**Kick-off: slit valve actuator with gate**

Our transfer-chamber group needs an air-driven actuator, complete with gate, to shut the wafer slit between two vacuum chambers of a 300 mm tool. Worn seals and stray particles now cost its customers wafers. Plan for 300 a year at a factory cost under US$2,600.

**Fixed by the chamber**
- Mounting pad 276 x 70 mm: four M8 threads at 250 x 55, two 8 mm locating pins 250 apart, central opening 222 x 42 with 8 mm corners.
- Slit 50 x 336 mm, its centre 131 mm in from the pad face. The seat there is 15.9 mm to one side of the pad's centre plane and rises 0.15° going inward.
- Room inside: 420 mm along the slit, 40 mm beyond its centre. A lid gives access.
- Room outside: 360 mm back from the pad face, 100 mm high centred on the pad, within the pad's length. Hoses are extra.

**Duty**
- Hold 1 bar from either side when shut, in a chamber at 1e-7 mbar. Leave the whole slit free when open.
- Keep the seal at least 1 mm off the seat while it crosses the slit. Nothing may slide or be greased in vacuum.
- Work on 0.45 to 0.6 MPa air through 8 mm tube, in under 1 s each way.
- Stay shut, or stay open, if air is lost.
- Signal both ends of travel at 24 V.
- One million cycles. Vacuum side to 120 °C, room side to 60 °C. Nitrogen, argon and ammonia reach the gate.
- Under 15 kg, so that one fitter can lift it.
- Seal change through the lid, with the actuator left in place.

We are a vacuum machining shop. There is no budget for moulds or casting tools, and one fitter builds each unit.

## Design

## What the slit asks for

A seal line round the 50 x 336 slit measures about 56 x 366 mm. One bar on that area is 56 × 366 × 0.1 = 2.05 kN. Squeezing a 3.53 mm cord by a quarter takes an estimated 2.8 kN. With 1 bar pushing the gate off, the cord relaxes to about 15% and the gate carries about 3.5 kN. I size everything for 3.5 kN at the slit's centre.

The gate also has to get out of the way. Its outer edge lies 32.5 mm beyond the slit's centre and must retreat past the near edge, 25 mm on the other side. That needs 57.5 mm, so I take 60.

## Crossing first, pressing second

A gate on plain ramps would be cheapest. But rising evenly by 2.2 mm of gap and 0.9 mm of squeeze over 60 mm, it would drag its seal for the last 17 mm. The motion must be straight first and crosswise after.

The gate therefore sits on a stem that rocks about two pivot rollers. The rollers run 60 mm along straight tracks and meet PEEK stops. The drive continues for 16 mm and tips the stem. Two springs between drive and stem block keep these motions in order: the cam cannot advance until the pivots have stopped.

A second cylinder could do the tipping. The gate is 164 mm ahead of the pivots and the stem's tail 63 mm behind, so the tail needs 3.5 × 164/63 = 9.1 kN. At 0.45 MPa that is a 160 mm bore in a 100 mm space, plus another air circuit to pay for. A tail of 126 mm would halve the force, but the unit, now 327 mm deep behind the pad face, would grow to 390. The short tail and one cylinder stay.

## A groove that multiplies, then rests

A cam on the yoke moves the tail 2 mm over the 16 mm stroke, which is 5.2 mm at the gate. That covers gap, squeeze, flex and play.

A straight sloping groove would send 9.1 × 2/16 = 1.1 kN back along the stroke for as long as the valve is shut. Instead the groove starts level, climbs on arcs of 14 and 42 mm radius, and ends in a flat dwell of 1.2 mm. On the dwell the seal force has no part along the stroke.

Closing needs an estimated 920 N. A 56 mm bore gives 2,463 × 0.45 = 1,108 N; a 50 mm bore would give only 884 N.

## Carrying nine kilonewtons

On the dwell, the 24 mm cam roller presses at 0.418 √(9,100 × 206,000 / (12 × 14)) ≈ 1,400 MPa. The cam is therefore hardened 100Cr6, with both flanks wire-cut after hardening.

Each pivot takes (3.5 + 9.1)/2 = 6.3 kN. Acting 7.5 mm out on a 12 mm pin, that is about 280 MPa, fit for a hardened dowel. Four more rollers carry the cam's reaction from the yoke into the side plates, so the rod bush is spared. The plates are 440C with induction-hardened, ground tracks.

The stem is 35 mm 316LN, with a yield of about 280 MPa, or roughly 200 at 120 °C. Where it leaves its block, 3,500 × 176 mm gives about 147 MPa. Its forked tail, at the full width of the slot, sees 9,100 × 28.5 mm, or 170 MPa.

## Keeping motion out of the vacuum

A sliding stem seal would need grease, so the stem passes through a bellows. It is 82.5 mm long with the valve open and 22.5 mm shut. A formed bellows takes up perhaps a third of its length and would need about 180 mm, which breaks the depth limit. I use edge-welded foil of precipitation-hardening stainless steel between 316L rings. Rollers, cam and springs all stay in room air.

## Staying put without air

A spring-return cylinder would hold only one position. Here a bar on the yoke has a neck, and a sprung pin drops into it at either end of the stroke. The air that drives the piston back also lifts the pin.

With the valve open, the atmosphere on the bellows pulls the gate toward the slit with π/4 × 49² × 0.101 = 190 N. With it shut, the springs push the yoke back with about 280 N. The lock's play is 0.5 mm, less than the dwell, so the seal stays squeezed.

## Gate, bar and bonnet

The gate is 378 x 65 x 22 mm in 6061. In stainless steel it would weigh about 2.8 kg more and take the unit past 15 kg. A seal bonded to the gate would need a mould; a stock O-ring in a dovetail does not, and the fitter can change it by hand.

Mounted across the stem, the gate cannot pass the 222 x 42 opening. The 220 mm cross bar that carries it can, so the bar is welded to the stem and the gate is screwed on through the lid. The bonnet is 22 mm 6061 plate.

## What the shop makes and buys

At 300 a year nearly everything is milled or turned from stock:
- **Cylinder body:** bore and bush seat are cut in one set-up, then the bore is honed and hard anodised; every seal needs a lead-in.
- **Bonnet and gate:** round inside corners, and an entry hole for the dovetail cutter.
- **Side plates and cam:** grinding or wire-cutting stock on the hardened faces.
- **Covers, switch brackets and sensor box:** laser-cut sheet.

Track rollers, dowel pins, O-rings, screws, switches and air fittings are stock items. The bellows and springs come from specialists.

## Putting it together

1. Weld bar to stem, and bellows to its rings; leak test.
2. Fit stops, dowels and bellows to the bonnet. Pass the stem through from the vacuum side.
3. Clamp the block on the stem in a jig that holds the bar parallel to the pivots. Pin the cam and its roller in the fork.
4. Fit the side plates.
5. Build cylinder, yoke and locks as one unit, slide it in along the tracks, and screw it to cam and plates.
6. Add flag, switches, box, covers and fittings.
7. Fit the gate last, through the lid.

## Check against the brief

- **Chamber interfaces:** met for the 276 x 70 mm pad, bolts at 250 x 55 and slit 131 mm in. The pins' holes are both round with 0.02 mm of play; one must become a slot.
- **Room outside:** met; 327 of 360 mm deep, fittings reach 42 of 50 mm above the centre plane, and nothing passes the pad's ends.
- **Room inside:** met; 378 of 420 mm long, 32.5 of 40 mm beyond the slit's centre.
- **Mass:** met; 13.0 of 15 kg.
- **Slit free when open:** met; 2.3 mm nominal, about 1.6 mm with lock and groove play.
- **Seal clearance:** met; 1.7 mm at the nearest seal line, about 1.3 mm with all the groove's play, against 1 mm.
- **No sliding or grease in vacuum:** met; all rollers run in room air.
- **1 bar either way and 1e-7 mbar:** to be tested. With pressure pushing the gate off, the squeeze may fall to about 15%, and to 10% at the worst corner.
- **Air supply:** to be tested. The estimate leaves 20% at 0.45 MPa, but only 7% if the line sags to 0.4.
- **Under 1 s:** to be tested. The orifice should hold opening to 0.15 m/s, about 0.5 s; the speed controller sets closing.
- **Holding without air:** met at both ends by the locks; the pins bear the springs' 280 N when shut and the bellows' 190 N when open. When air returns, the side that holds the present position must be fed first.
- **24 V signals:** met; one switch at each end, rated 30 V.
- **One million cycles:** to be tested; the bellows maker must confirm it, and the stem's fatigue and the cam roller's rating must be worked out.
- **Temperatures and gases:** to be tested. FFKM is chosen for the gate seal, FKM for the other vacuum seals. FKM does not suit ammonia; unless the buyer keeps it off them, they must be FFKM too.
- **Seal change through the lid:** to be tested. The gate slides off toward the lid, but its four screws need room for a key on the side away from the seat, which the buyer must give.
- **Cost:** not costed against US$2,600; parts must be quoted before release. One cylinder, stock rollers and a stock gate seal serve it.
- **Moulds and fitter:** no part needs a mould. One fitter must push the drive home against about 280 N, so step 5 needs a drawing-in tool.

The weakest spot is the root of the stem's fork. Its peak stress is estimated at 320 MPa with 1 bar pushing the gate off, above yield, so it should settle on the first load. That stays open: fatigue here and at the sharp shoulder by the block must be worked out first, and a failure would call for a stronger steel, as the stem must pass the bellows. I will inspect the fork after the life test.

design.py (build123d, millimetres) builds the pieces and their assembly, and ends with product, the parts list, where each made piece names the folder of its shop programs. Its other words: bodies: what moves as one, the first standing still; joins: how the copies of a body hold; joints: a tree, each at 0 in the pose drawn; after: joints that move first; holds_by: the pair that keeps a setting, or hand, or load; flexible: thin and springy; stops: copies that meet at the end of a range; followers: pushed along until they touch; springs: their two ends; order: each copy with the way it comes from, and how far; show: about six seconds of the product at work; stands: false if it is held, hung or bolted down; mounted: what a wall, door or bench holds; along: threaded on before the wire is fixed; pushed: stays until it is moved on; part_of: the larger machine; in_place: wound, tied or threaded where it sits; yearly: how many are made in a year; spec: the ratings, loads, sizes and flows of such a product; harnesses: wires and cables with their ends, holds and runs, cut to length. Part 1 of 2:

FILE: design.py
from math import acos, degrees, radians, sin, tan

from build123d import *


# The stroke runs along x; x = 0 is the back of the bonnet.
HEIGHT, WIDTH = 70, 128
AXIS_Z = HEIGHT / 2
TRAVEL, CAM_STROKE = 60, 16
STROKE = TRAVEL + CAM_STROKE
TILT = 1  # degrees that the shut stem leans with no seat to bear on
G18 = 9.73  # 1/8 pipe thread: ISO 7 Rp ports; the fittings' R taper is drawn parallel
PITCH = {2: 0.4, 3: 0.5, 4: 0.7, 5: 0.8, 6: 1, 8: 1.25, 10: 1, G18: 0.907}
CORE = {2: 1.6, 3: 2.5, 4: 3.3, 5: 4.2, 6: 5, 8: 6.8, 10: 9, G18: 8.8}
CLEAR = {3: 3.4, 4: 4.5, 5: 5.5, 6: 6.6, 8: 9}
PRESS = 0.02  # interference of the pins
RUN_OUT = 1.6  # pitches drilled beyond a thread

# Side plates and covers
PLATE_L, PLATE_T, FOOT_T, FOOT_OUT = 178, 18, 18, 15
PLATE_C, PLATE_C_END = 0.6, -30
INNER_Y = WIDTH / 2 - PLATE_T
FOOT_Y, BOLT_Z = PLATE_T + FOOT_OUT / 2, 27.5
DOWEL_D, DOWEL_L, SLIP = 8, 20, 0.02  # a dowel locates each foot on the bonnet
SIDE_SCREWS = [(x, z) for x in (-170, -154) for z in (-25, 25)]
SIDE_SINK_D, SIDE_SINK, SIDE_RIM_D = 12, 6.5, 12.8
TRACK_W, TRACK_DEPTH, TRACK_R = 32.04, 14, 0.5
REBATE_W, REBATE_DEPTH, SHEET = 9, 3, 1
COVER_XS, COVER_Y = (-135, -35), 4.5
INNER_Z = HEIGHT / 2 - REBATE_DEPTH

# Cylinder
CYLINDER_L, CYLINDER_C, POST_L, REAR_T, PAD_T = 115, 1, 32, 6, 6
REAR_X = -PLATE_L - CYLINDER_L
CLOSE_PORT, OPEN_PORT, PORT_Z, PORT_TAP = 10, 108, 16, 8
ELBOW_SWIVEL = 7
BORE, ROD_D, ROD_HOLE, THROAT = 56, 16, 16.5, (57, 40)
PISTON_D, PISTON_L, PISTON_C = 55.7, 19, 0.5
CUSHION_D, CUSHION_BORE, CUSHION_T, CUSHION_SEAT = 30, 20, 3, 2
BORE_L = STROKE + PISTON_L + 2 * (CUSHION_T - CUSHION_SEAT)
BAND_GROOVE, PISTON_GROOVE = (53, 3, 6), (50, 12.3, 4.7)  # diameter, start, width
BUSH_D, BUSH_L, ROD_GROOVE = 18, 10, (20, 109.5, 3.2)
CLOSE_DUCT, OPEN_DUCT = (5, -22, 12.5), (8, -12.5, 110)  # diameter, y, depth
AIRWAY, LEAD_IN = 5, 1
ORIFICE, ORIFICE_AT, ORIFICE_L, ORIFICE_TAP = 1.8, 11, 6, 19  # under the rear port, it holds opening to 0.15 m/s
REAR_SCREWS = [(y, z) for y in (-32, 32) for z in (-27, 27)]
REAR_TAP, POST_TAP, PAD_HOLE = 12, 19.5, 10
REAR_GROOVE = (63, 2.8, 1.5)  # mean diameter, width, depth
PISTON_X = REAR_X + STROKE + CUSHION_T - CUSHION_SEAT

# End locks: at each end of the stroke a sprung pin drops into the neck of a bar on the yoke; the air that drives the piston back lifts it
LOCK_XS, LOCK_Y, LOCK_Z = (15.5 + STROKE, 15.5), 38.5, 12  # shut and open, from the cylinder's rear
LOCK_BAR_D, LOCK_NECK_D, LOCK_HOLE, LOCK_PLAY = 12, 6, 13, 0.5
LOCK_HEAD, LOCK_CONE, LOCK_STUD, LOCK_KEY = 2.5, 5.5, 10, 3
LOCK_PIN_D, LOCK_PIN_L, LOCK_BORE, LOCK_DEPTH, LOCK_LIFT, LOCK_FIT = 10, 18.2, 25, 10, 4, 0.06
LOCK_STEP, LOCK_GROOVES = (13, 0.5), ((7.6, 4.2, 2), (22.6, 14.4, 2))  # the step lets air under the pin's piston
PILOT_D, PILOT_XS, PILOT_Z = 3, (LOCK_XS[0] + 5, LOCK_XS[1] - 5), 2.5  # from each end of the bore to its lock
PILOT_L, SCALLOP_Y = (WIDTH - BORE) / 2 + 2, BORE / 2 - 1
LOCK_SPRING_D, LOCK_WIRE, PIN_SEAT, CAP_SEAT, RELEASE_TAP = 14, 1.3, 3, 9, 5
LOCK_SPRING_L = PIN_SEAT + LOCK_LIFT + CAP_SEAT
CAP, CAP_T, CAP_PITCH, CAP_TAP = (29, 43, 3), 12, 35, 10

# Yoke, cam, rollers and springs
YOKE_X, PIVOT_X, LEVER = -101.5, -11, 63
SLIDE_W, YOKE_H, YOKE_T, EAR_L, EAR_T = 87.8, 38, 12, 59, 11
YOKE_BOSS, YOKE_R, KEY_H = (10, 27, 30), 11, 3
CAM_L, CAM_H, CAM_T, CAM_R, CAM_PLAY = 47.5, 50, 15, 12, 0.04
CAM_BEVEL, CAM_BEVEL_ANGLE = 2.5, 30  # the cam's nose clears the fork's round root
CAM_SCREW_Z, CAM_SINK_D, CAM_TAP = 19, 11, 12.5
ROLLER_W, RIM_W = 15, 14
ROLLER_D, RACE_D, PIN_D, PIN_OUT = 32, 18, 12, 13  # track rollers NATV12 on the pivots and the yoke
CAM_ROLLER_D, CAM_RACE_D, CAM_PIN_D, CAM_PIN_L = 24, 12, 8, 32  # track roller NATV8
SHOE_D, SHOE_T, SHOE_BORE, SHOE_PLUG = 20, 1, 8.5, (12.08, 1.8)  # keeps each race on and runs on the track's floor
CAM_X, LOAD_XS = PIVOT_X - LEVER - YOKE_X, (16.5, 49.5)
CAM_RISE, CREST_R, START_R, GROOVE_PLAY, GROOVE_SPARE = 2, 42, 14, 0.35, 0.5
RAMP = degrees(acos(1 - CAM_RISE / (CREST_R + START_R)))
DWELL = CAM_STROKE - (CREST_R + START_R) * sin(radians(RAMP))
ROCK = degrees(CAM_RISE / LEVER)  # 5.2 at the gate: 2.25 of gap, 0.85 of squeeze, 1.4 of flex, 0.7 of play
SPRING_D, SPRING_WIRE, SPRING_SEAT_D = 16, 1.9, 16.5
SPRINGS = [(-24, 12.5), (24, -12.5)]  # y and z, either side of the stem
BLOCK_SEAT, GUIDE_D, GUIDE_L = -28, 10, 55
SPRING_SEATS = [(BLOCK_SEAT + round(z * radians(TILT), 1), y, z) for y, z in SPRINGS]  # abreast when the stem leans
SPRING_L = PIVOT_X + BLOCK_SEAT - YOKE_X - YOKE_T
ROD_X = PISTON_X + PISTON_L - CUSHION_SEAT
ROD_L, ROD_STUD, ROD_PLAY, ROD_KEY = YOKE_X - ROD_X, 15, 0.04, 5
ROD_LEAD, ROD_LEAD_ANGLE = 2.5, 15  # a lead-in at each shoulder: the rod passes its seal either way
NOSE_D, NOSE_HOLE, NOSE_SINK, NOSE_TAP = 11, 12, (19.5, 5.5), 13  # the rod floats in the yoke, which the tracks alone guide
ROD_NOSE = YOKE_T - NOSE_SINK[1] + 0.1
LOCK_NECK_AT = YOKE_X - REAR_X - LOCK_XS[0]

# Stem and block; x counts from the pivot
STEM_D, STEM_NOSE, FLAT_L, RELIEF = 35, 121, 68, (2, 7)
TAIL_PLAY, TAIL_END, SHOULDER, LAND_D, LAND_END = 0.04, -72, -10.8, 37, -4.5  # the collar's O-ring clears the tail, and seals on the land
FORK_W, FORK_ROOT, FORK_R, SPIGOT_D, SPIGOT_L = 15.3, -28.5, 6, 16, 3
BLOCK_BACK, BLOCK_FACE, BLOCK_H, BLOCK_Z = -30, -12, 58, 2
ARM_END, ARM_T, ARM_H = 10, 13, 38
SLIT, CLAMP_Z, CLAMP_SEAT, CLAMP_SINK_D, CLAMP_TAP = 1.5, 23, 13, 14, 20
CLAMP_X = (BLOCK_BACK + BLOCK_FACE) / 2
GRUB_Y, GRUB_L = 12.3, 5

# Bonnet and bellows
BONNET_L, BONNET_T, BONNET_C, MOUNT_Y, MOUNT_SINK = 276, 22, 1, 125, 10.5
WELL, WELL_DEPTH, STEM_HOLE = (78, 62, 10), 12.5, 41
BONNET_SEAL, BONNET_GROOVE = (232, 50, 15), (4.7, 2.7)  # centre line; width, depth
WELL_GROOVE, FOOT_TAP, FLANGE_TAP = (47.5, 3.4, 1.9), 12.5, 6.6
STOP_D, STOP_T, STOP_C, STOP_GRIP, STOP_POCKET = 16, 4, 0.4, 0.1, (18, 30, 4.5)  # the pivot rollers dent their stops by 0.02
STOP_X, STOP_Y = PIVOT_X + ROLLER_D / 2, (SLIDE_W + ROLLER_W) / 2
BELLOWS_OD, BELLOWS_ID, LIP_T, NECK_D = 59, 39, 0.6, 55
FLANGE_D, FLANGE_FLATS, FLANGE_T, FLANGE_L = 76, 60, 4.5, 6
FLANGE_SCREWS = [(y, z) for y in (-29, 29) for z in (-17.5, 17.5)]
COLLAR_L, COLLAR_GROOVE = 7, (40, 2.9, 2.7)
BELLOWS_L = WELL_DEPTH - FLANGE_L - PIVOT_X - BLOCK_FACE - COLLAR_L

# Cross bar and gate, for the 50 x 336 slit of 300 mm wafers (SEMI E21.1); the gate is fitted through the chamber's lid
BAR_L, BAR_W, BAR_T, UPSTAND, GATE_GAP = 220, 45, 30, 10, 0.5  # the gap vents the spigot's hole
GATE_L, GATE_END_W, GATE_T, GATE_C = 378, 54, 22, 3
GATE_W, GATE_TAPER = 65, 16  # behind its ends the gate's outer edge widens over the slit
LEDGE_Z, GATE_X = BAR_T / 2 - GATE_T, STEM_NOSE + UPSTAND + GATE_GAP + GATE_W / 2
SEAT_Z, SEAT_LEAN = 15.9, 0.15  # the chamber's seat: 25% squeeze, and 15% with 1 bar pushing the gate off
CORD = 3.53  # AS568 200 series
GATE_SEAL, SEAL_TAPER = (56, 366, 12), (10, 14.5)  # centre line
DOVETAIL, MOUTH, MOUTH_R = (6.3, 2.5, 55), 3.2, 0.25  # floor width, depth, flank angle
ENTRY_D = 7  # lets the cutter in and vents the groove
GATE_SCREW_X, GATE_SCREW_YS = 33, (-90, -30, 30, 90)
GATE_SINK_D, GATE_SINK, GATE_TAP = 9.5, 5, 11

# Position sensing, on the far side
FLAG_D, FLAG_L, FLAG_STUD, FLAG_KEY, FLAG_SLOT = 8, 38, 8, 3, 10
DOG_D, DOG_AT, DOG_L = 12, 11.6, 5.5
SHUT_X = YOKE_X + LOAD_XS[1]
BOX_X, BOX_L, BOX_W, BOX_H = SHUT_X - STROKE / 2, 100, 68, 34
TAB_L, TAB_W, BEND_R, CORNER_GAP, WALL_GAPS = 13, 39, 1, 2.5, (5, 0.5)
BOX_SCREWS = [(x, y) for x in (-58, 58) for y in (-12, 12)]
WINDOW_W, TICK, SOCKET_Y, SOCKET_HOLE = 4, (1.2, 5, -7), 18, 12.2
BRACKET_L, BRACKET_W, BRACKET_T, BRACKET_MID = 38, 14, 4, -9
SLOT_AT, SLOT_W, BRACKET_PITCH, ADJUST = -17.5, 4, 6, 3
SWITCH_T, SWITCH_PITCH, HINGE, ARM, SWITCH_ROLLER = 6.4, 9.5, (-8.6, 7.6), (16, 3.4), 4.8
LEVER_REST, LEVER_PRESS, TERMINAL_XS = 12.5, 9, (-8, 0.8, 8)
PRESSED = Vector(HINGE) + Vector(ARM).rotate(Axis.Z, LEVER_REST - LEVER_PRESS)
SWITCH_XS = (SHUT_X - PRESSED.X, SHUT_X - STROKE + PRESSED.X)
SWITCH_Z = -(DOG_D + SWITCH_ROLLER) / 2 - PRESSED.Y
BRACKET_SCREWS = [(x + t * SLOT_AT + s * BRACKET_PITCH / 2, SWITCH_Z) for x, t in zip(SWITCH_XS, (1, -1)) for s in (-1, 1)]
SENSOR_SCREWS = BRACKET_SCREWS + [(BOX_X + x, z) for x, z in BOX_SCREWS]
SMALL_TAP = 7

UP = (Align.CENTER, Align.CENTER, Align.MIN)
DOWN = (Align.CENTER, Align.CENTER, Align.MAX)
AHEAD = (Align.MIN, Align.CENTER, Align.CENTER)
X, Y, Z = Vector(1, 0, 0), Vector(0, 1, 0), Vector(0, 0, 1)


def facing(way, *point):
    """The place at a point whose z looks along way."""
    return Plane(point, x_dir=Y if way.X else X, z_dir=way).location


def tapped(size, depth):
    Hole(size / 2, depth)
    Hole(CORE[size] / 2, depth + RUN_OUT * PITCH[size])


def reamed(d, depth):
    Hole(d / 2, depth)
    Hole(round(d - 0.2, 1) / 2, depth + 1)


def seal_bore(d, depth, lead_in):
    Hole(d / 2, depth)
    Cone(d / 2, d / 2 + lead_in, lead_in / tan(radians(30)), align=DOWN, mode=Mode.SUBTRACT)


def stud_outline(size, shoulder, tip):
    """(z, r) along a threaded end, from the relief at its shoulder to its chamfered tip."""
    step, root = PITCH[size] * (1 if tip > shoulder else -1), size / 2 - 0.75 * PITCH[size]
    return [(shoulder, root), (shoulder + 2 * step, root), (shoulder + 2 * step, size / 2), (tip - 0.75 * step, size / 2), (tip, root)]


def hex_socket(key, depth):
    with BuildPart() as socket:
        with BuildSketch():
            RegularPolygon(key / 2, 6, major_radius=False)
        extrude(amount=-depth)
    return socket.part


def make_ring(outer, inner, length):
    with BuildPart() as ring:
        with BuildSketch():
            Circle(outer / 2)
            Circle(inner / 2, mode=Mode.SUBTRACT)
        extrude(amount=length)
    return ring.part


def cam_groove():
    """From the shut end: a flat dwell, which can't draw the pivots off their stops, a wide arc that squeezes the seal, and a level start."""
    level = -LEVER * sin(radians(TILT))
    with BuildSketch() as groove:
        with BuildLine():
            dwell = Line((CAM_X - GROOVE_SPARE, level), (CAM_X + DWELL, level))
            crest = JernArc(dwell @ 1, dwell % 1, CREST_R, RAMP)
            JernArc(crest @ 1, crest % 1, START_R, -RAMP)
            offset(amount=(CAM_ROLLER_D + GROOVE_PLAY) / 2)
        make_face()
    return groove.sketch


def make_cylinder_body():
    with BuildPart() as body:
        Box(CYLINDER_L, WIDTH, HEIGHT, align=AHEAD)
        chamfer(body.edges().filter_by(Axis.X), CYLINDER_C)
        with BuildSketch(Plane.YZ.offset(CYLINDER_L)):  # four posts carry the side plates
            Rectangle(2 * INNER_Y, 2 * INNER_Z)
            Rectangle(THROAT[0], HEIGHT, mode=Mode.SUBTRACT)
            Rectangle(WIDTH, THROAT[1], mode=Mode.SUBTRACT)
        extrude(amount=POST_L)
        with Locations(facing(-X, 0, 0, 0)):
            seal_bore(BORE, BORE_L, LEAD_IN)
            Hole(BUSH_D / 2, BORE_L + BUSH_L)
            Hole(BUSH_D / 2 - 0.25, BORE_L + BUSH_L + 0.5)  # run-out for the reamer
            Hole(ROD_HOLE / 2)
        with Locations(facing(X, ROD_GROOVE[1], 0, 0)):
            Cylinder(ROD_GROOVE[0] / 2, ROD_GROOVE[2], align=UP, mode=Mode.SUBTRACT)
        for port, (d, y, depth) in ((CLOSE_PORT, CLOSE_DUCT), (OPEN_PORT, OPEN_DUCT)):
            with Locations(facing(-Y, port, -WIDTH / 2, PORT_Z)):
                tapped(G18, PORT_TAP)
                Hole(AIRWAY / 2, WIDTH / 2 + y - 1)
            with Locations(facing(-X, 0, y, PORT_Z)):
                Hole(d / 2, depth)
        with Locations(facing(-Y, CLOSE_PORT, -WIDTH / 2, PORT_Z)):
            Hole(6 / 2, ORIFICE_TAP)
        with Locations(facing(-X, 0, LOCK_Y, LOCK_Z)):
            Hole(LOCK_HOLE / 2)
        with Locations([facing(Y, x, WIDTH / 2, LOCK_Z) for x in LOCK_XS]):
            seal_bore(LOCK_BORE, LOCK_DEPTH, LEAD_IN / 2)
            with Locations((0, 0, -LOCK_DEPTH)):
                seal_bore(LOCK_PIN_D, WIDTH / 2 - LOCK_DEPTH - LOCK_Y, LEAD_IN / 2)
            with GridLocations(0, CAP_PITCH, 1, 2):
                tapped(4, CAP_TAP)
        with Locations([facing(Y, x, WIDTH / 2, PILOT_Z) for x in PILOT_XS]):
            Hole(PILOT_D / 2, PILOT_L)
        with Locations(facing(-X, 0, SCALLOP_Y, PILOT_Z)):  # leads air past the wear band to the rear pilot
            Hole(CLOSE_DUCT[0] / 2, CLOSE_DUCT[2])
        with Locations([facing(-X, 0, y, z) for y, z in REAR_SCREWS]):
            tapped(5, REAR_TAP)
        with Locations([facing(s * Y, x - REAR_X, s * INNER_Y, z) for x, z in SIDE_SCREWS for s in (-1, 1)]):
            tapped(6, POST_TAP)
    return body.part


def make_rear_cover():
    d, width, depth = REAR_GROOVE
    with BuildPart() as cover:
        Box(WIDTH, HEIGHT, REAR_T, align=DOWN)
        with Locations((0, 0, -depth)):
            add(make_ring(d + width, d - width, depth), mode=Mode.SUBTRACT)
        with Locations(REAR_SCREWS):
            Hole(CLEAR[5] / 2)
    return cover.part


def make_end_pad():
    with BuildPart() as pad:
        Box(WIDTH, HEIGHT, PAD_T, align=UP)
        with Locations(REAR_SCREWS):  # room for the screw heads
            Hole(PAD_HOLE / 2)
    return pad.part


def make_piston():
    with BuildPart() as piston:
        Cylinder(PISTON_D / 2, PISTON_L, align=UP)
        chamfer(piston.edges().filter_by(GeomType.CIRCLE), PISTON_C)
        for d, start, width in (BAND_GROOVE, PISTON_GROOVE):
            with Locations((0, 0, start)):
                add(make_ring(BORE, d, width), mode=Mode.SUBTRACT)
        with Locations(facing(-Z, 0, 0, 0), facing(Z, 0, 0, PISTON_L)):
            Hole(CUSHION_D / 2 + 0.5, CUSHION_SEAT)
        Hole(10 / 2)
    return piston.part


def rod_outline():
    r = (ROD_D - ROD_PLAY) / 2
    shoulder = r - ROD_LEAD * tan(radians(ROD_LEAD_ANGLE))
    shank = [(0, shoulder), (ROD_LEAD, r), (ROD_L - ROD_LEAD, r), (ROD_L, shoulder)]
    return stud_outline(10, 0, -ROD_STUD)[::-1] + shank + [(ROD_L, NOSE_D / 2), (ROD_L + ROD_NOSE, NOSE_D / 2)]


def turned(outline):
    """A solid of revolution about z from its (z, r) outline."""
    with BuildPart() as solid:
        with BuildSketch(Plane.XZ):
            with BuildLine():
                Polyline((0, outline[0][0]), *[(r, z) for z, r in outline], (0, outline[-1][0]), close=True)
            make_face()
        revolve(axis=Axis.Z)
    return solid.part


def make_piston_rod():
    with BuildPart() as rod:
        add(turned(rod_outline()))
        with Locations(facing(-Z, 0, 0, -ROD_STUD)):
            Hole(ROD_KEY / 2 + 0.05, ROD_KEY + 2)
            add(hex_socket(ROD_KEY, ROD_KEY), mode=Mode.SUBTRACT)
        with Locations((0, 0, ROD_L + ROD_NOSE)):
            tapped(6, NOSE_TAP)
    return rod.part


def lock_bar_outline():
    r, neck = LOCK_BAR_D / 2, LOCK_NECK_D / 2
    start, end = (LOCK_NECK_AT + s * (LOCK_PIN_D / 2 + LOCK_PLAY) for s in (-1, 1))
    head = [(end, r), (end + LOCK_HEAD, r), (end + LOCK_HEAD + LOCK_CONE, neck)]
    return stud_outline(6, 0, -LOCK_STUD)[::-1] + [(0, r), (start, r), (start, neck), (end, neck)] + head


def make_lock_bar():
    outline = lock_bar_outline()
    with BuildPart() as bar:
        add(turned(outline))
        with Locations((0, 0, outline[-1][0])):
            Hole(LOCK_KEY / 2 + 0.05, LOCK_KEY + 2)
            add(hex_socket(LOCK_KEY, LOCK_KEY), mode=Mode.SUBTRACT)
    return bar.part


def lock_pin_outline():
    nose, piston = (LOCK_PIN_D - LOCK_FIT) / 2, (LOCK_BORE - LOCK_FIT) / 2
    floor, (d, step) = LOCK_PIN_L + LOCK_LIFT - LOCK_DEPTH, LOCK_STEP
    return [(0, nose - 0.3), (0.3, nose), (floor, nose), (floor, d / 2), (floor + step, d / 2), (floor + step, piston), (LOCK_PIN_L, piston)]


def make_lock_pin():
    with BuildPart() as pin:
        add(turned(lock_pin_outline()))
        for d, start, width in LOCK_GROOVES:
            with Locations((0, 0, start)):
                add(make_ring(LOCK_BORE, d, width), mode=Mode.SUBTRACT)
        with Locations((0, 0, LOCK_PIN_L)):
            Hole(LOCK_SPRING_D / 2 + 0.5, PIN_SEAT)
            tapped(3, PIN_SEAT + RELEASE_TAP)  # a screw through the cap's vent draws it for service
    return pin.part


def make_lock_cap():
    with BuildPart() as cap:
        with BuildSketch():
            RectangleRounded(*CAP)
        extrude(amount=-CAP_T)
        CounterBoreHole(CLEAR[3] / 2, LOCK_SPRING_D / 2 + 0.5, CAP_SEAT)
        with GridLocations(0, CAP_PITCH, 1, 2):
            Hole(CLEAR[4] / 2)
    return cap.part


def yoke_outline():
    top, root, height = YOKE_BOSS
    with BuildSketch() as outline:
        Rectangle(SLIDE_W, YOKE_H)
        Polygon((root, YOKE_H / 2), (top, height), (-top, height), (-root, YOKE_H / 2), align=None)
        mirror(about=Plane.XZ)
        fillet(outline.vertices().filter_by(lambda v: abs(abs(v.X) - root) < 0.1), YOKE_R)
    return outline.sketch


def make_yoke():
    with BuildPart() as yoke:
        extrude(Plane.YZ * yoke_outline(), EAR_L, X)
        for floor, height in ((YOKE_T + KEY_H, HEIGHT), (YOKE_T, CAM_H)):  # two lips are left, which take the cam's load
            with Locations((floor, 0, 0)):
                Box(EAR_L, SLIDE_W - 2 * EAR_T, height, align=AHEAD, mode=Mode.SUBTRACT)
        with Locations(facing(X, YOKE_T, 0, 0)):
            CounterBoreHole(NOSE_HOLE / 2, NOSE_SINK[0] / 2, NOSE_SINK[1])
            with Locations(SPRINGS):
                Hole((GUIDE_D - PRESS) / 2)
        with Locations(facing(-X, 0, LOCK_Y, LOCK_Z)):
            tapped(6, LOCK_STUD + 2)
        with Locations(facing(-X, 0, 0, 0)):
            with GridLocations(0, 2 * CAM_SCREW_Z, 1, 2):
                CounterBoreHole(CLEAR[6] / 2, CAM_SINK_D / 2, SIDE_SINK)
        with Locations([facing(Y, x, 0, 0) for x in LOAD_XS]):
            Hole((PIN_D - PRESS) / 2)
    return yoke.part


def cam_outline():
    with BuildSketch() as outline:
        with Locations((YOKE_T, 0)):
            Rectangle(CAM_L, CAM_H - CAM_PLAY, align=AHEAD[:2])
        fillet(outline.vertices().group_by(Axis.X)[-1], CAM_R)
    return outline.sketch


def make_cam():
    nose, side = YOKE_T + CAM_L, CAM_T / 2
    with BuildPart() as cam:
        with BuildSketch():
            add(cam_outline())
            add(cam_groove(), mode=Mode.SUBTRACT)
        extrude(amount=side, both=True)
        with BuildSketch(Plane.XZ):
            Polygon((nose, side), (nose - CAM_BEVEL / tan(radians(CAM_BEVEL_ANGLE)), side), (nose, side - CAM_BEVEL), align=None)
            mirror(about=Plane.XZ)
        extrude(amount=CAM_H, both=True, mode=Mode.SUBTRACT)
        with Locations([facing(-X, YOKE_T, s * CAM_SCREW_Z, 0) for s in (-1, 1)]):
            tapped(6, CAM_TAP)
    return cam.part


def make_side_plate():
    with BuildPart() as plate:
        with Locations((-PLATE_L / 2, PLATE_T / 2, 0)):
            Box(PLATE_L, PLATE_T, HEIGHT)
        with Locations((-FOOT_T / 2, FOOT_Y, 0)):
            Box(FOOT_T, FOOT_OUT, HEIGHT)
        with BuildSketch(Plane.YZ):
            RectangleRounded(2 * TRACK_DEPTH, TRACK_W, TRACK_R)
        extrude(amount=-PLATE_L, mode=Mode.SUBTRACT)
        with Locations((0, 0, HEIGHT / 2), (0, 0, -HEIGHT / 2)):
            Box(2 * PLATE_L, 2 * REBATE_W, 2 * REBATE_DEPTH, mode=Mode.SUBTRACT)
        with Locations([facing(Y, x, PLATE_T, z) for x, z in SIDE_SCREWS]):
            CounterSinkHole(SIDE_SINK_D / 2, SIDE_RIM_D / 2, SIDE_SINK, 90)
            Hole(CLEAR[6] / 2)
        with BuildSketch(Plane.YZ.offset(PLATE_C_END)):  # the chamfers stop short of the foot
            with Locations((PLATE_T, HEIGHT / 2), (PLATE_T, -HEIGHT / 2)):
                RegularPolygon(PLATE_C, 4)
        extrude(amount=-PLATE_L, mode=Mode.SUBTRACT)
        with Locations(facing(X, 0, FOOT_Y, 0)):
            Hole((DOWEL_D + SLIP) / 2, DOWEL_L / 2 + 2)
        with Locations([facing(X, 0, FOOT_Y, s * BOLT_Z) for s in (-1, 1)]):
            Hole(CLEAR[8] / 2)
        with Locations([facing(s * Z, x, COVER_Y, s * INNER_Z) for x in COVER_XS for s in (-1, 1)]):
            tapped(3, SMALL_TAP)
    return plate.part


def make_sensor_plate():
    with BuildPart() as plate:
        add(make_side_plate())
        with BuildSketch(Plane.XZ):  # the flag runs here
            with Locations((BOX_X, 0)):
                SlotCenterToCenter(STROKE, FLAG_SLOT)
        extrude(amount=-PLATE_T, mode=Mode.SUBTRACT)
        with Locations([facing(Y, x, PLATE_T, z) for x, z in SENSOR_SCREWS]):
            tapped(3, SMALL_TAP)
    return plate.part


def make_stop_bumper():
    with BuildPart() as bumper:
        Cylinder((STOP_D + STOP_GRIP) / 2, STOP_T, align=UP)
        chamfer(bumper.edges().sort_by(Axis.Z)[-1], STOP_C)
    return bumper.part


def make_cover():
    with BuildPart() as cover:
        with Locations((-PLATE_L / 2, 0)):
            Box(PLATE_L - 1, 2 * (INNER_Y + REBATE_W) - 1, SHEET, align=UP)
        with Locations([(x, s * (INNER_Y + COVER_Y)) for x in COVER_XS for s in (-1, 1)]):
            Hole(CLEAR[3] / 2)
    return cover.part


def make_bonnet():
    with BuildPart() as bonnet:
        Box(BONNET_L, HEIGHT, BONNET_T, align=UP)
        chamfer(bonnet.edges().filter_by(Axis.Z), BONNET_C)
        with BuildSketch():
            RectangleRounded(*WELL)
        extrude(amount=WELL_DEPTH, mode=Mode.SUBTRACT)
        d, width, depth = WELL_GROOVE
        with Locations((0, 0, WELL_DEPTH)):
            add(make_ring(d + width, d - width, depth), mode=Mode.SUBTRACT)
        (long, short, corner), (width, depth) = BONNET_SEAL, BONNET_GROOVE
        with BuildSketch(Plane.XY.offset(BONNET_T)):
            RectangleRounded(long + width, short + width, corner + width / 2)
            RectangleRounded(long - width, short - width, corner - width / 2, mode=Mode.SUBTRACT)
        extrude(amount=-depth, mode=Mode.SUBTRACT)
        Hole(STEM_HOLE / 2)
        with BuildSketch(), GridLocations(2 * STOP_Y, 0, 2, 1):
            RectangleRounded(*STOP_POCKET)
        extrude(amount=STOP_X + 0.5, mode=Mode.SUBTRACT)
        with Locations((-MOUNT_Y, 0, BONNET_T), (MOUNT_Y, 0, BONNET_T)):  # for the chamber's locating pins
            reamed(DOWEL_D + SLIP, DOWEL_L / 2)
        with Locations(facing(-Z, 0, 0, 0)):
            with GridLocations(2 * STOP_Y, 0, 2, 1):
                Hole(STOP_D / 2, STOP_X + STOP_T)
            with GridLocations(2 * (INNER_Y + FOOT_Y), 0, 2, 1):
                reamed(DOWEL_D - PRESS, DOWEL_L / 2)
            with GridLocations(2 * MOUNT_Y, 2 * BOLT_Z, 2, 2):
                CounterSinkHole(CLEAR[8] / 2, MOUNT_SINK / 2, counter_sink_angle=90)
            with GridLocations(2 * (INNER_Y + FOOT_Y), 2 * BOLT_Z, 2, 2):
                tapped(8, FOOT_TAP)
        with Locations([facing(-Z, x, y, WELL_DEPTH) for x, y in FLANGE_SCREWS]):
            tapped(4, FLANGE_TAP)
    return bonnet.part


def make_bellows_flange():
    with BuildPart() as flange:
        Cylinder(FLANGE_D / 2, FLANGE_T, align=UP)
        Box(2 * FLANGE_D, FLANGE_FLATS, FLANGE_T, align=UP, mode=Mode.INTERSECT)
        Cylinder(NECK_D / 2, FLANGE_L, align=UP)
        with Locations((0, 0, FLANGE_L)):
            Cylinder(BELLOWS_OD / 2, LIP_T, align=DOWN)  # weld lip
        Hole(BELLOWS_ID / 2)
        with Locations(FLANGE_SCREWS):
            Hole(CLEAR[4] / 2)
    return flange.part


def make_bellows_collar():
    d, start, width = COLLAR_GROOVE
    with BuildPart() as collar:
        Cylinder(NECK_D / 2, COLLAR_L, align=UP)
        with Locations((0, 0, COLLAR_L)):
            Cylinder(BELLOWS_OD / 2, LIP_T, align=DOWN)  # weld lip
            CounterBoreHole(STEM_D / 2, LAND_D / 2, BLOCK_FACE + COLLAR_L - SHOULDER)
        with Locations((0, 0, start)):
            Cylinder(d / 2, width, align=UP, mode=Mode.SUBTRACT)
    return collar.part


def stem_flats():
    """In x and z: a long slope on the seat's side, and a short relief; both end at the bar's thickness."""
    r, t = STEM_D / 2, BAR_T / 2
    return ([(STEM_NOSE - FLAT_L, r + 0.05), (STEM_NOSE, t)],
            [(STEM_NOSE - RELIEF[1], -r - 0.05), (STEM_NOSE - RELIEF[0], -t), (STEM_NOSE, -t)])


def tail_outline():
    """The tail, the shoulder that holds the collar against the block, and the lead-in to the seal's land."""
    r, land = (STEM_D - TAIL_PLAY) / 2, (LAND_D - TAIL_PLAY) / 2
    return [(TAIL_END, r - 0.7), (TAIL_END + 2, r), (SHOULDER, r), (SHOULDER, land - 0.45), (SHOULDER + 1.6, land), (LAND_END, land)]


def shank_outline():
    r, spigot = STEM_D / 2, (SPIGOT_D - TAIL_PLAY) / 2
    return [(LAND_END + 4, r), (STEM_NOSE, r), (STEM_NOSE, spigot), (STEM_NOSE + SPIGOT_L, spigot)]


def make_stem():
    with BuildPart() as stem:
        add(turned(tail_outline() + shank_outline()), rotation=(0, 90, 0))
        for flat in stem_flats():
            with BuildSketch(Plane.XZ):
                Polygon(*flat, (STEM_NOSE, flat[0][1]), align=None)
            extrude(amount=STEM_D, both=True, mode=Mode.SUBTRACT)
        with BuildSketch():
            with Locations((TAIL_END, 0)):
                RectangleRounded(2 * (FORK_ROOT - TAIL_END), FORK_W, FORK_R)
        extrude(amount=STEM_D, both=True, mode=Mode.SUBTRACT)
        with Locations(facing(Y, -LEVER, 0, 0)):
            Hole((CAM_PIN_D + SLIP) / 2)
        with Locations(facing(-X, TAIL_END, GRUB_Y, 0)):
            tapped(4, GRUB_L + 2)
    return stem.part


def make_stem_block():
    with BuildPart() as block:
        with Locations((BLOCK_BACK, 0, BLOCK_Z)):
            Box(BLOCK_FACE - BLOCK_BACK, SLIDE_W, BLOCK_H, align=AHEAD)
        with Locations([(BLOCK_FACE, s * (SLIDE_W - ARM_T) / 2, 0) for s in (-1, 1)]):
            Box(ARM_END - BLOCK_FACE, ARM_T, ARM_H, align=AHEAD)
        with Locations(facing(X, 0, 0, 0)):
            Hole(STEM_D / 2)
        with Locations([facing(-X, *seat) for seat in SPRING_SEATS]):
            Cylinder(SPRING_SEAT_D / 2, SPRING_L, align=UP, mode=Mode.SUBTRACT)
        with Locations(facing(Y, 0, 0, 0)):  # the clamp bows the block, so the pivots' holes are reamed with it drawn tight
            Hole((PIN_D - PRESS) / 2)
        Box(SLIDE_W, SLIT, BLOCK_H, align=UP, mode=Mode.SUBTRACT)
        with Locations(facing(Y, CLAMP_X, 0, CLAMP_Z)):  # a screw across the slit clamps the stem
            tapped(8, CLAMP_TAP)
            Cylinder(CLEAR[8] / 2, SLIDE_W, align=UP, mode=Mode.SUBTRACT)
            with Locations((0, 0, CLAMP_SEAT)):
                Cylinder(CLAMP_SINK_D / 2, SLIDE_W, align=UP, mode=Mode.SUBTRACT)
    return block.part


def make_cross_bar():
    with BuildPart() as bar:
        Box(BAR_W, BAR_L, BAR_T, align=AHEAD)
        with Locations((UPSTAND, 0, LEDGE_Z + GATE_T / 2)):
            Box(GATE_W, GATE_L, GATE_T, align=AHEAD, mode=Mode.SUBTRACT)
        with Locations(facing(-X, 0, 0, 0)):
            Hole(SPIGOT_D / 2, UPSTAND + GATE_GAP)
        with Locations([facing(-Z, GATE_SCREW_X, y, -BAR_T / 2) for y in GATE_SCREW_YS]):
            CounterBoreHole(CLEAR[5] / 2, GATE_SINK_D / 2, GATE_SINK)
    return bar.part


def gate_outline():
    x, y, end = GATE_W / 2, GATE_L / 2, GATE_END_W - GATE_W / 2
    half = [(x, y - GATE_C - GATE_TAPER), (end, y - GATE_C), (end - GATE_C, y), (GATE_C - x, y), (-x, y - GATE_C)]
    with BuildSketch() as outline:
        Polygon(*half, *[(u, -v) for u, v in reversed(half)], align=None)
    return outline.sketch


def seal_line(width, length, corner, taper=None):
    """The centre line of a long O-ring; taper cuts the two corners at +x."""
    x, y = width / 2, length / 2
    half = ([(x, y - taper[1]), (x - taper[0], y)] if taper else [(x, y)]) + [(-x, y)]
    with BuildSketch() as line:
        Polygon(*half, *[(u, -v) for u, v in reversed(half)], align=None)
        fillet(line.vertices(), corner)
    return line.wire()


def make_gate():
    """The origin is the middle of the sealing face."""
    (short, long, _), (floor, depth, flank) = GATE_SEAL, DOVETAIL
    with BuildPart() as gate:
        extrude(gate_outline(), GATE_T, -Z)
        with BuildSketch(Plane.XZ) as section:
            with Locations((short / 2, -depth)):
                Trapezoid(floor, depth, flank, align=UP[1:])
                Rectangle(MOUTH, depth, align=UP[1:])
            with Locations((short / 2, 0)):
                Rectangle(floor, 1, align=UP[1:])
            fillet(section.vertices().sort_by_distance((short / 2, 0, 0))[:2], MOUTH_R)
        sweep(path=seal_line(*GATE_SEAL, SEAL_TAPER), mode=Mode.SUBTRACT)
        with Locations((0, long / 2)):
            Hole(ENTRY_D / 2, depth)
        with Locations([facing(-Z, STEM_NOSE + GATE_SCREW_X - GATE_X, y, -GATE_T) for y in GATE_SCREW_YS]):
            tapped(5, GATE_TAP)
    return gate.part


def flag_outline():
    r, dog = FLAG_D / 2, DOG_D / 2
    return stud_outline(6, 0, -FLAG_STUD)[::-1] + [(0, r), (DOG_AT, r), (DOG_AT, dog), (DOG_AT + DOG_L, dog), (DOG_AT + DOG_L, r), (FLAG_L, r)]


def make_flag():
    with BuildPart() as flag:
        add(turned(flag_outline()))
        with Locations((0, 0, FLAG_L)):
            Hole(FLAG_KEY / 2 + 0.05, FLAG_KEY + 2)
            add(hex_socket(FLAG_KEY, FLAG_KEY), mode=Mode.SUBTRACT)
    return flag.part


def make_switch_bracket(blank=False):
    with BuildPart() as bracket:
        with BuildSketch():
            with Locations((BRACKET_MID, 0)):
                RectangleRounded(BRACKET_L, BRACKET_W, 2)
            with Locations((SLOT_AT, 0)):
                SlotCenterToCenter(BRACKET_PITCH + ADJUST, SLOT_W, mode=Mode.SUBTRACT)
        extrude(amount=BRACKET_T)
        if not blank:
            with GridLocations(SWITCH_PITCH, 0, 2, 1):
                Hole(2 / 2)
    return bracket.part


def box_openings():
    """The indicator slot, its marks for open and shut, and the connector's hole."""
    with BuildSketch() as openings:
        SlotCenterToCenter(STROKE + WINDOW_W, WINDOW_W)
        with Locations((-STROKE / 2, TICK[2]), (STROKE / 2, TICK[2])):
            Rectangle(*TICK[:2])
        with Locations((0, SOCKET_Y)):
            Circle(SOCKET_HOLE / 2)
    return openings.sketch


def make_sensor_box():
    with BuildPart() as box:
        for plane, span, width, gap in zip((Plane.XZ, Plane.YZ), (BOX_L, BOX_W), (BOX_W, BOX_L), WALL_GAPS):
            with BuildSketch(plane):
                RectangleRounded(span, 2 * BOX_H, BEND_R + SHEET)
                RectangleRounded(span - 2 * SHEET, 2 * (BOX_H - SHEET), BEND_R, mode=Mode.SUBTRACT)
                with Locations((0, gap)):
                    Rectangle(2 * span, 2 * BOX_H, align=(Align.CENTER, Align.MAX), mode=Mode.SUBTRACT)
            extrude(amount=width / 2 - CORNER_GAP, both=True)
        with BuildSketch(Plane.XZ):  # a tab turns outward from each end wall
            with Locations((BOX_L / 2 + TAB_L, TAB_L + SHEET)):
                RectangleRounded(2 * (TAB_L + SHEET), 2 * (TAB_L + SHEET), BEND_R + SHEET)
                RectangleRounded(2 * TAB_L, 2 * TAB_L, BEND_R, mode=Mode.SUBTRACT)
            Rectangle(BOX_L + 2 * TAB_L, TAB_L, mode=Mode.INTERSECT)
            mirror(about=Plane.YZ)
        extrude(amount=TAB_W / 2, both=True)
        extrude(box_openings(), BOX_H, mode=Mode.SUBTRACT)
        with Locations(BOX_SCREWS):
            Hole(SLOT_W / 2)
    return box.part


def make_bellows():
    with BuildPart() as bellows:
        add(make_ring(BELLOWS_OD, BELLOWS_ID, BELLOWS_L))
        split(bisect_by=Plane(Pos(0, 0, BELLOWS_L) * Rot(-TILT, 0, 0)), keep=Keep.BOTTOM)
    return bellows.part


def make_spring():
    return make_ring(SPRING_D, SPRING_D - 2 * SPRING_WIRE, SPRING_L)


def make_lock_spring():
    return make_ring(LOCK_SPRING_D, LOCK_SPRING_D - 2 * LOCK_WIRE, LOCK_SPRING_L)


def shoe_outline():
    d, length = SHOE_PLUG
    return [(-length, d / 2 - 0.2), (0.4 - length, d / 2), (0, d / 2), (0, SHOE_D / 2), (SHOE_T, SHOE_D / 2)]


def make_side_shoe():
    with BuildPart() as shoe:
        add(turned(shoe_outline()))
        Hole(SHOE_BORE / 2)
    return shoe.part


def make_cushion():
    return make_ring(CUSHION_D, CUSHION_BORE, CUSHION_T)


# Bought parts
CAP_HEAD = {2: (3.8, 1.5), 3: (5.5, 2.5), 4: (7, 3), 5: (8.5, 4), 6: (10, 5), 8: (13, 6)}  # ISO 4762: diameter, key
BUTTON_HEAD = {3: (5.7, 2), 6: (10.5, 4)}  # ISO 7380
WASHER_T, ROD_WASHER = 2, (18, 6.4, 1.6)
FITTING_D, FITTING_HEX, FITTING_BORE, TUBE_D = 14, 13, 5, 8
ELBOW_AXIS, ELBOW_REACH, ELBOW_STUD = 20, 16.5, 10
CONTROLLER_AXIS, CONTROLLER_REACH, CONTROLLER_H = 9, 20.5, 17
LABEL_AT, LABEL_SIZE, FILM, TAG_L = (-238.5, 21.5), (44, 20), 0.1, 9


def make_cap_screw(size, length, vent=0):
    head, key = CAP_HEAD[size]
    with BuildPart() as screw:
        add(turned([(-length, 0.4 * size), (0.1 * size - length, size / 2), (0, size / 2), (0, head / 2), (0.9 * size, head / 2), (size, 0.45 * head)]))
        with Locations((0, 0, size)):
            add(hex_socket(key, 0.55 * size), mode=Mode.SUBTRACT)
        if vent:
            Hole(vent / 2)
    return screw.part


def make_button_screw(size, length):
    (head, key), top = BUTTON_HEAD[size], 0.55 * size
    with BuildPart() as screw:
        add(turned([(-length, size / 2), (0, size / 2), (0, head / 2), (0.15 * top, head / 2), (0.4 * top, 0.45 * head), (top, 0.23 * head)]))
        with Locations((0, 0, top)):
            add(hex_socket(key, size / 3), mode=Mode.SUBTRACT)
    return screw.part


def make_pin(d, length):
    with BuildPart() as pin:
        Cylinder(d / 2, length, align=UP)
        chamfer(pin.edges().filter_by(GeomType.CIRCLE), d / 10)
    return pin.part


def make_load_pin():
    with BuildPart() as pin:
        add(make_pin(PIN_D, EAR_T + PIN_OUT), rotation=(180, 0, 0))
        tapped(6, 12)
    return pin.part


def make_set_screw(size, length, bore=0):
    with BuildPart() as screw:
        add(make_pin(size, length), rotation=(180, 0, 0))
        add(hex_socket(size / 2, size / 2), mode=Mode.SUBTRACT)
        if bore:
            Hole(bore / 2)
    return screw.part


def make_spring_washer():
    with BuildPart() as washer:
        add(make_ring(12.7, 8.1, WASHER_T))
        with Locations(Location((0, 5, 1), (0, 30, 0))):
            Box(0.3, 5, 8, mode=Mode.SUBTRACT)
    return washer.part


def make_o_ring(bore, cord):
    with BuildPart() as ring:
        Torus((bore + cord) / 2, cord / 2)
    return ring.part


def make_long_seal(width, *more):
    with BuildPart() as seal:
        with BuildSketch(Plane.XZ):
            with Locations((width / 2, 0)):
                Circle(CORD / 2)
        sweep(path=seal_line(width, *more))
    return seal.part


def make_barb(top):
    return turned([(0, 4), (top - 3, 4), (top - 3, 4.8), (top, 4)])


def make_fitting_stud(hexagon_at, top):
    with BuildPart() as stud:
        Cylinder(G18 / 2, 6, align=DOWN)
        Cylinder(FITTING_HEX / 2, 1, align=UP)
        add(make_barb(top))
        with BuildSketch(Plane.XY.offset(hexagon_at)):
            RegularPolygon(FITTING_HEX / 2 + 0.05, 6, major_radius=False)
        extrude(amount=4)
        Hole(FITTING_BORE / 2, CONTROLLER_AXIS + 3)
    return stud.part


def make_controller_stud():
    with BuildPart() as stud:
        add(make_fitting_stud(CONTROLLER_H, CONTROLLER_H))
        with Locations(facing(X, 0, 0, CONTROLLER_AXIS)):
            Hole(2)
        with Locations((0, 0, CONTROLLER_H + 4)):  # lock nut, needle and knob
            add(turned([(0, 5.5), (3, 5.5), (3, 2.5), (5, 2.5), (5, 4.5), (10.5, 4.5), (11, 4)]))
            with PolarLocations(5.5, 24):  # knurl
                Box(0.5, 0.5, 3, rotation=(0, 0, 45), align=UP, mode=Mode.SUBTRACT)
    return stud.part


def make_swivel(foot, axis, top, stud_top, reach):
    """The resin body of an air fitting, with the release collar of its tube socket."""
    r = FITTING_D / 2
    with BuildPart() as body:
        with Locations((0, 0, foot)):
            Cylinder(r + 0.25, top - foot, align=UP)
        fillet(body.edges().sort_by(Axis.Z)[-1], 0.5 if stud_top == top else 6)
        with Locations(facing(X, 0, 0, axis)):
            add(turned([(0, r)] + [(reach + z, size) for z, size in ((0, r), (0, r - 0.5), (2, r - 0.5), (2, 5), (3, 5), (3, r - 0.5), (5, r - 0.5))]))
            Cylinder(FITTING_BORE / 2, reach, align=UP, mode=Mode.SUBTRACT)
        with Locations(facing(X, r, 0, axis)):
            Cylinder(TUBE_D / 2, reach, align=UP, mode=Mode.SUBTRACT)
        Hole(3, axis + 3)
        add(make_barb(stud_top), mode=Mode.SUBTRACT)
    return body.part


def make_wear_band():
    with BuildPart() as band:
        add(make_ring(BORE - 0.06, BAND_GROOVE[0], BAND_GROOVE[2] - 0.2))
        Box(BORE, 1.5, PISTON_L, align=AHEAD, mode=Mode.SUBTRACT)
    return band.part


def make_label():
    with BuildPart() as label:
        Box(*LABEL_SIZE, FILM, align=UP)
    return label.part


def make_switch():
    with BuildPart() as case:
        with Locations((0, 2.2)):
            Box(19.8, 10.2, SWITCH_T)
        with Locations([(x, -6.1) for x in TERMINAL_XS]):
            Box(0.5, 6.4, 3.2)
        with GridLocations(SWITCH_PITCH, 0, 2, 1):
            Hole(2.35 / 2)
        with Locations(HINGE):
            Cylinder(0.65, 3.8, mode=Mode.SUBTRACT)
    return case.part


def make_switch_lever():
    with BuildPart() as lever:
        Cylinder(0.6, 3.6)
        Box(ARM[0], 0.3, 3.6, align=AHEAD)
        with Locations((ARM[0], 1)):
            Box(2, 2.3, 3.6)
        with Locations(ARM):
            Cylinder(SWITCH_ROLLER / 2, 3)
    return lever.part


def make_connector():  # shell, insulator and pins as one solid
    with BuildPart() as socket:
        add(turned([(-6.5, 6), (-2, 6), (-2, 7.5), (0, 7.5), (0, 6), (9.5, 6)]))
        with Locations((0, 0, 9.5)):
            Hole(4.8, 8.5)
        with Locations((0, 0, -10)), PolarLocations(2.7, 4, 45):
            Cylinder(0.5, 17.5, align=UP)
    return socket.part


def make_connector_nut():
    with BuildPart() as nut:
        with BuildSketch():
            RegularPolygon(7, 6, major_radius=False)
            Circle(6, mode=Mode.SUBTRACT)
        extrude(amount=2)
    return nut.part


def on_axis(x, y=0, z=0, way=X):
    return facing(way, x, y, AXIS_Z + z)


def copies(piece, places):
    return [place * piece for place in places]


SIDES = (-1, 1)
ROCKER = Pos(PIVOT_X, 0, AXIS_Z) * Rot(0, -TILT, 0)
GATE = ROCKER * Pos(GATE_X, 0, BAR_T / 2)
PIVOTS = [ROCKER * facing(s * Y, 0, s * SLIDE_W / 2, 0) for s in SIDES]
LOAD_ROLLERS = [on_axis(YOKE_X + x, s * SLIDE_W / 2, 0, s * Y) for x in LOAD_XS for s in SIDES]
ROLLERS, CAM_ROLLER = PIVOTS + LOAD_ROLLERS, ROCKER * facing(Y, -LEVER, -ROLLER_W / 2, 0)
RIM = Pos(0, 0, (ROLLER_W - RIM_W) / 2)
LOCKS = [on_axis(REAR_X + x, WIDTH / 2, LOCK_Z, Y) for x in LOCK_XS]
LOCK_PINS = [p * Pos(0, 0, -LOCK_LIFT - LOCK_PIN_L) for p in LOCKS]
FEET = [on_axis(-FOOT_T, s * (INNER_Y + FOOT_Y), t * BOLT_Z, -X) for s in SIDES for t in SIDES]
ELBOW, CONTROLLER = (on_axis(REAR_X + x, -WIDTH / 2, PORT_Z, -Y) * Rot(0, 0, 90 - ELBOW_SWIVEL) for x in (CLOSE_PORT, OPEN_PORT))
TUBE_SOCKETS = [ELBOW * facing(-X, ELBOW_REACH, 0, ELBOW_AXIS), CONTROLLER * facing(-X, CONTROLLER_REACH, 0, CONTROLLER_AXIS)]
SWITCH_Y = WIDTH / 2 + BRACKET_T + SWITCH_T / 2
SWITCHES = [on_axis(x, SWITCH_Y, SWITCH_Z, s * Y) * Rot(0, 0, 90 + 90 * s) for x, s in zip(SWITCH_XS, SIDES)]
BOX = on_axis(BOX_X, WIDTH / 2, 0, Y)
SOCKET = BOX * Pos(0, SOCKET_Y, BOX_H - SHEET)

if __name__ == "__main__":
    assembly = Compound(children=[
        Pos(REAR_X, 0, AXIS_Z) * make_cylinder_body(),  # Cylinder body-1

        on_axis(REAR_X) * make_rear_cover(),  # Rear cover-1
        on_axis(REAR_X - REAR_T - PAD_T) * make_end_pad(),  # End pad-1
        on_axis(REAR_X - REAR_GROOVE[2] / 2) * make_o_ring(61, 2),  # Rear seal-1
        *copies(make_cap_screw(5, 16), [on_axis(REAR_X - REAR_T, y, z, -X) for y, z in REAR_SCREWS]),  # Rear screw
        on_axis(REAR_X + BORE_L) * make_ring(BUSH_D, ROD_D, BUSH_L),  # Rod bush-1
        on_axis(REAR_X + ROD_GROOVE[1] + ROD_GROOVE[2] / 2) * make_o_ring(15.8, 2.4),  # Rod seal-1
        on_axis(PISTON_X) * make_piston(),  # Piston-1
        on_axis(PISTON_X + PISTON_GROOVE[1] + PISTON_GROOVE[2] / 2) * make_o_ring(49.7, 3.5),  # Piston seal-1
        on_axis(PISTON_X + BAND_GROOVE[1] + 0.1) * make_wear_band(),  # Wear band-1
        *copies(make_cushion(), [on_axis(PISTON_X + CUSHION_SEAT, way=-X), on_axis(ROD_X)]),  # Cushion
        on_axis(ROD_X) * make_piston_rod(),  # Piston rod-1
        Pos(YOKE_X, 0, AXIS_Z) * make_yoke(),  # Yoke-1
        on_axis(YOKE_X + ROD_NOSE) * make_ring(*ROD_WASHER),  # Rod washer-1
        on_axis(YOKE_X + ROD_NOSE + ROD_WASHER[2]) * make_button_screw(6, 12),  # Rod screw-1
        on_axis(YOKE_X, LOCK_Y, LOCK_Z, -X) * make_lock_bar(),  # Lock bar-1
        *copies(make_lock_pin(), LOCK_PINS),  # Lock pin
        *copies(make_o_ring(7.5, 1.5), [p * Pos(0, 0, LOCK_GROOVES[0][1] + 1) for p in LOCK_PINS]),  # Lock nose seal
        *copies(make_o_ring(22.5, 1.5), [p * Pos(0, 0, LOCK_GROOVES[1][1] + 1) for p in LOCK_PINS]),  # Lock piston seal
        *copies(make_lock_spring(), [p * Pos(0, 0, CAP_SEAT - LOCK_SPRING_L) for p in LOCKS]),  # Lock spring
        *copies(make_lock_cap(), [p * Rot(180, 0, 0) for p in LOCKS]),  # Lock cap
        *copies(make_cap_screw(4, 20), [p * Pos(0, s * CAP_PITCH / 2, CAP_T) for p in LOCKS for s in SIDES]),  # Cap screw
        on_axis(YOKE_X, way=-Y) * make_cam(),  # Cam-1
        *copies(make_cap_screw(6, 16), [on_axis(YOKE_X + SIDE_SINK, 0, s * CAM_SCREW_Z, -X) for s in SIDES]),  # Cam screw
        *copies(make_pin(GUIDE_D, GUIDE_L), [on_axis(YOKE_X, y, z) for y, z in SPRINGS]),  # Spring guide
        *copies(make_spring(), [on_axis(YOKE_X + YOKE_T, y, z) * Rot(TILT / 2, 0, 0) for y, z in SPRINGS]),  # Spring
        *copies(make_pin(PIN_D, ARM_T + PIN_OUT), [p * Pos(0, 0, -ARM_T) for p in PIVOTS]),  # Pivot pin
        *copies(make_load_pin(), [p * Pos(0, 0, PIN_OUT) for p in LOAD_ROLLERS]),  # Load pin
        *copies(make_ring(RACE_D, PIN_D, ROLLER_W), ROLLERS),  # Roller race
        *copies(make_ring(ROLLER_D, RACE_D + 0.04, RIM_W), [p * RIM for p in ROLLERS]),  # Roller
        *copies(make_side_shoe(), [p * Pos(0, 0, ROLLER_W) for p in ROLLERS]),  # Side shoe
        ROCKER * facing(Y, -LEVER, -CAM_PIN_L / 2, 0) * make_pin(CAM_PIN_D, CAM_PIN_L),  # Cam pin-1
        CAM_ROLLER * make_ring(CAM_RACE_D, CAM_PIN_D, ROLLER_W),  # Cam roller race-1
        CAM_ROLLER * RIM * make_ring(CAM_ROLLER_D, CAM_RACE_D + 0.04, RIM_W),  # Cam roller-1
        ROCKER * make_stem(),  # Stem-1
        ROCKER * make_stem_block(),  # Stem block-1
        ROCKER * facing(Y, CLAMP_X, CLAMP_SEAT, CLAMP_Z) * make_cap_screw(8, 30),  # Clamp screw-1
        ROCKER * facing(-X, TAIL_END, GRUB_Y, 0) * make_set_screw(4, GRUB_L),  # Set screw-1
        ROCKER * facing(X, BLOCK_FACE, 0, 0) * make_bellows_collar(),  # Bellows collar-1
        ROCKER * facing(X, BLOCK_FACE + COLLAR_GROOVE[1] + COLLAR_GROOVE[2] / 2, 0, 0) * make_o_ring(36.5, 2),  # Collar seal-1
        on_axis(WELL_DEPTH - FLANGE_L, way=-X) * make_bellows(),  # Bellows-1
        on_axis(WELL_DEPTH, way=-X) * make_bellows_flange(),  # Bellows flange-1
        on_axis(WELL_DEPTH + WELL_GROOVE[2] / 2) * make_o_ring(45, 2.5),  # Flange seal-1
        *copies(make_cap_screw(4, 10), [on_axis(WELL_DEPTH - FLANGE_T, y, z, -X) for y, z in FLANGE_SCREWS]),  # Flange screw
        on_axis(0) * make_bonnet(),  # Bonnet-1
        on_axis(BONNET_T - BONNET_GROOVE[1] + CORD / 2) * make_long_seal(*BONNET_SEAL),  # Bonnet seal-1
        ROCKER * Pos(STEM_NOSE, 0, 0) * make_cross_bar(),  # Cross bar-1
        GATE * make_gate(),  # Gate-1
        GATE * Pos(0, 0, CORD / 2 - DOVETAIL[1]) * make_long_seal(*GATE_SEAL, SEAL_TAPER),  # Gate seal-1
        *copies(make_cap_screw(5, 12, 1.2), [ROCKER * facing(-Z, STEM_NOSE + GATE_SCREW_X, y, GATE_SINK - BAR_T / 2) for y in GATE_SCREW_YS]),  # Gate screw
        Pos(0, -INNER_Y, AXIS_Z) * Rot(180, 0, 0) * make_side_plate(),  # Side plate-1
        Pos(0, INNER_Y, AXIS_Z) * make_sensor_plate(),  # Sensor plate-1
        *copies(make_stop_bumper(), [on_axis(STOP_X, s * STOP_Y) for s in SIDES]),  # Stop bumper
        *copies(make_pin(DOWEL_D, DOWEL_L), [on_axis(-DOWEL_L / 2, s * (INNER_Y + FOOT_Y)) for s in SIDES]),  # Foot dowel
        *copies(make_cap_screw(6, 25), [on_axis(x, s * (WIDTH / 2 - SIDE_SINK), z, s * Y) for s in SIDES for x, z in SIDE_SCREWS]),  # Side screw
        *copies(make_spring_washer(), FEET),  # Spring washer
        *copies(make_cap_screw(8, 30), [p * Pos(0, 0, WASHER_T) for p in FEET]),  # Foot screw
        *copies(make_cover(), [on_axis(0, 0, s * INNER_Z, s * Z) for s in SIDES]),  # Cover
        *copies(make_button_screw(3, 6), [on_axis(x, t * (INNER_Y + COVER_Y), s * (INNER_Z + SHEET), s * Z) for s in SIDES for t in SIDES for x in COVER_XS]),  # Cover screw
        ELBOW * Pos(0, 0, -ORIFICE_AT) * make_set_screw(6, ORIFICE_L, ORIFICE),  # Orifice-1
        ELBOW * make_fitting_stud(1, ELBOW_STUD),  # Elbow stud-1
        ELBOW * make_swivel(5, ELBOW_AXIS, ELBOW_AXIS + 7.5, ELBOW_STUD, ELBOW_REACH),  # Elbow body-1
        CONTROLLER * make_controller_stud(),  # Speed controller stud-1
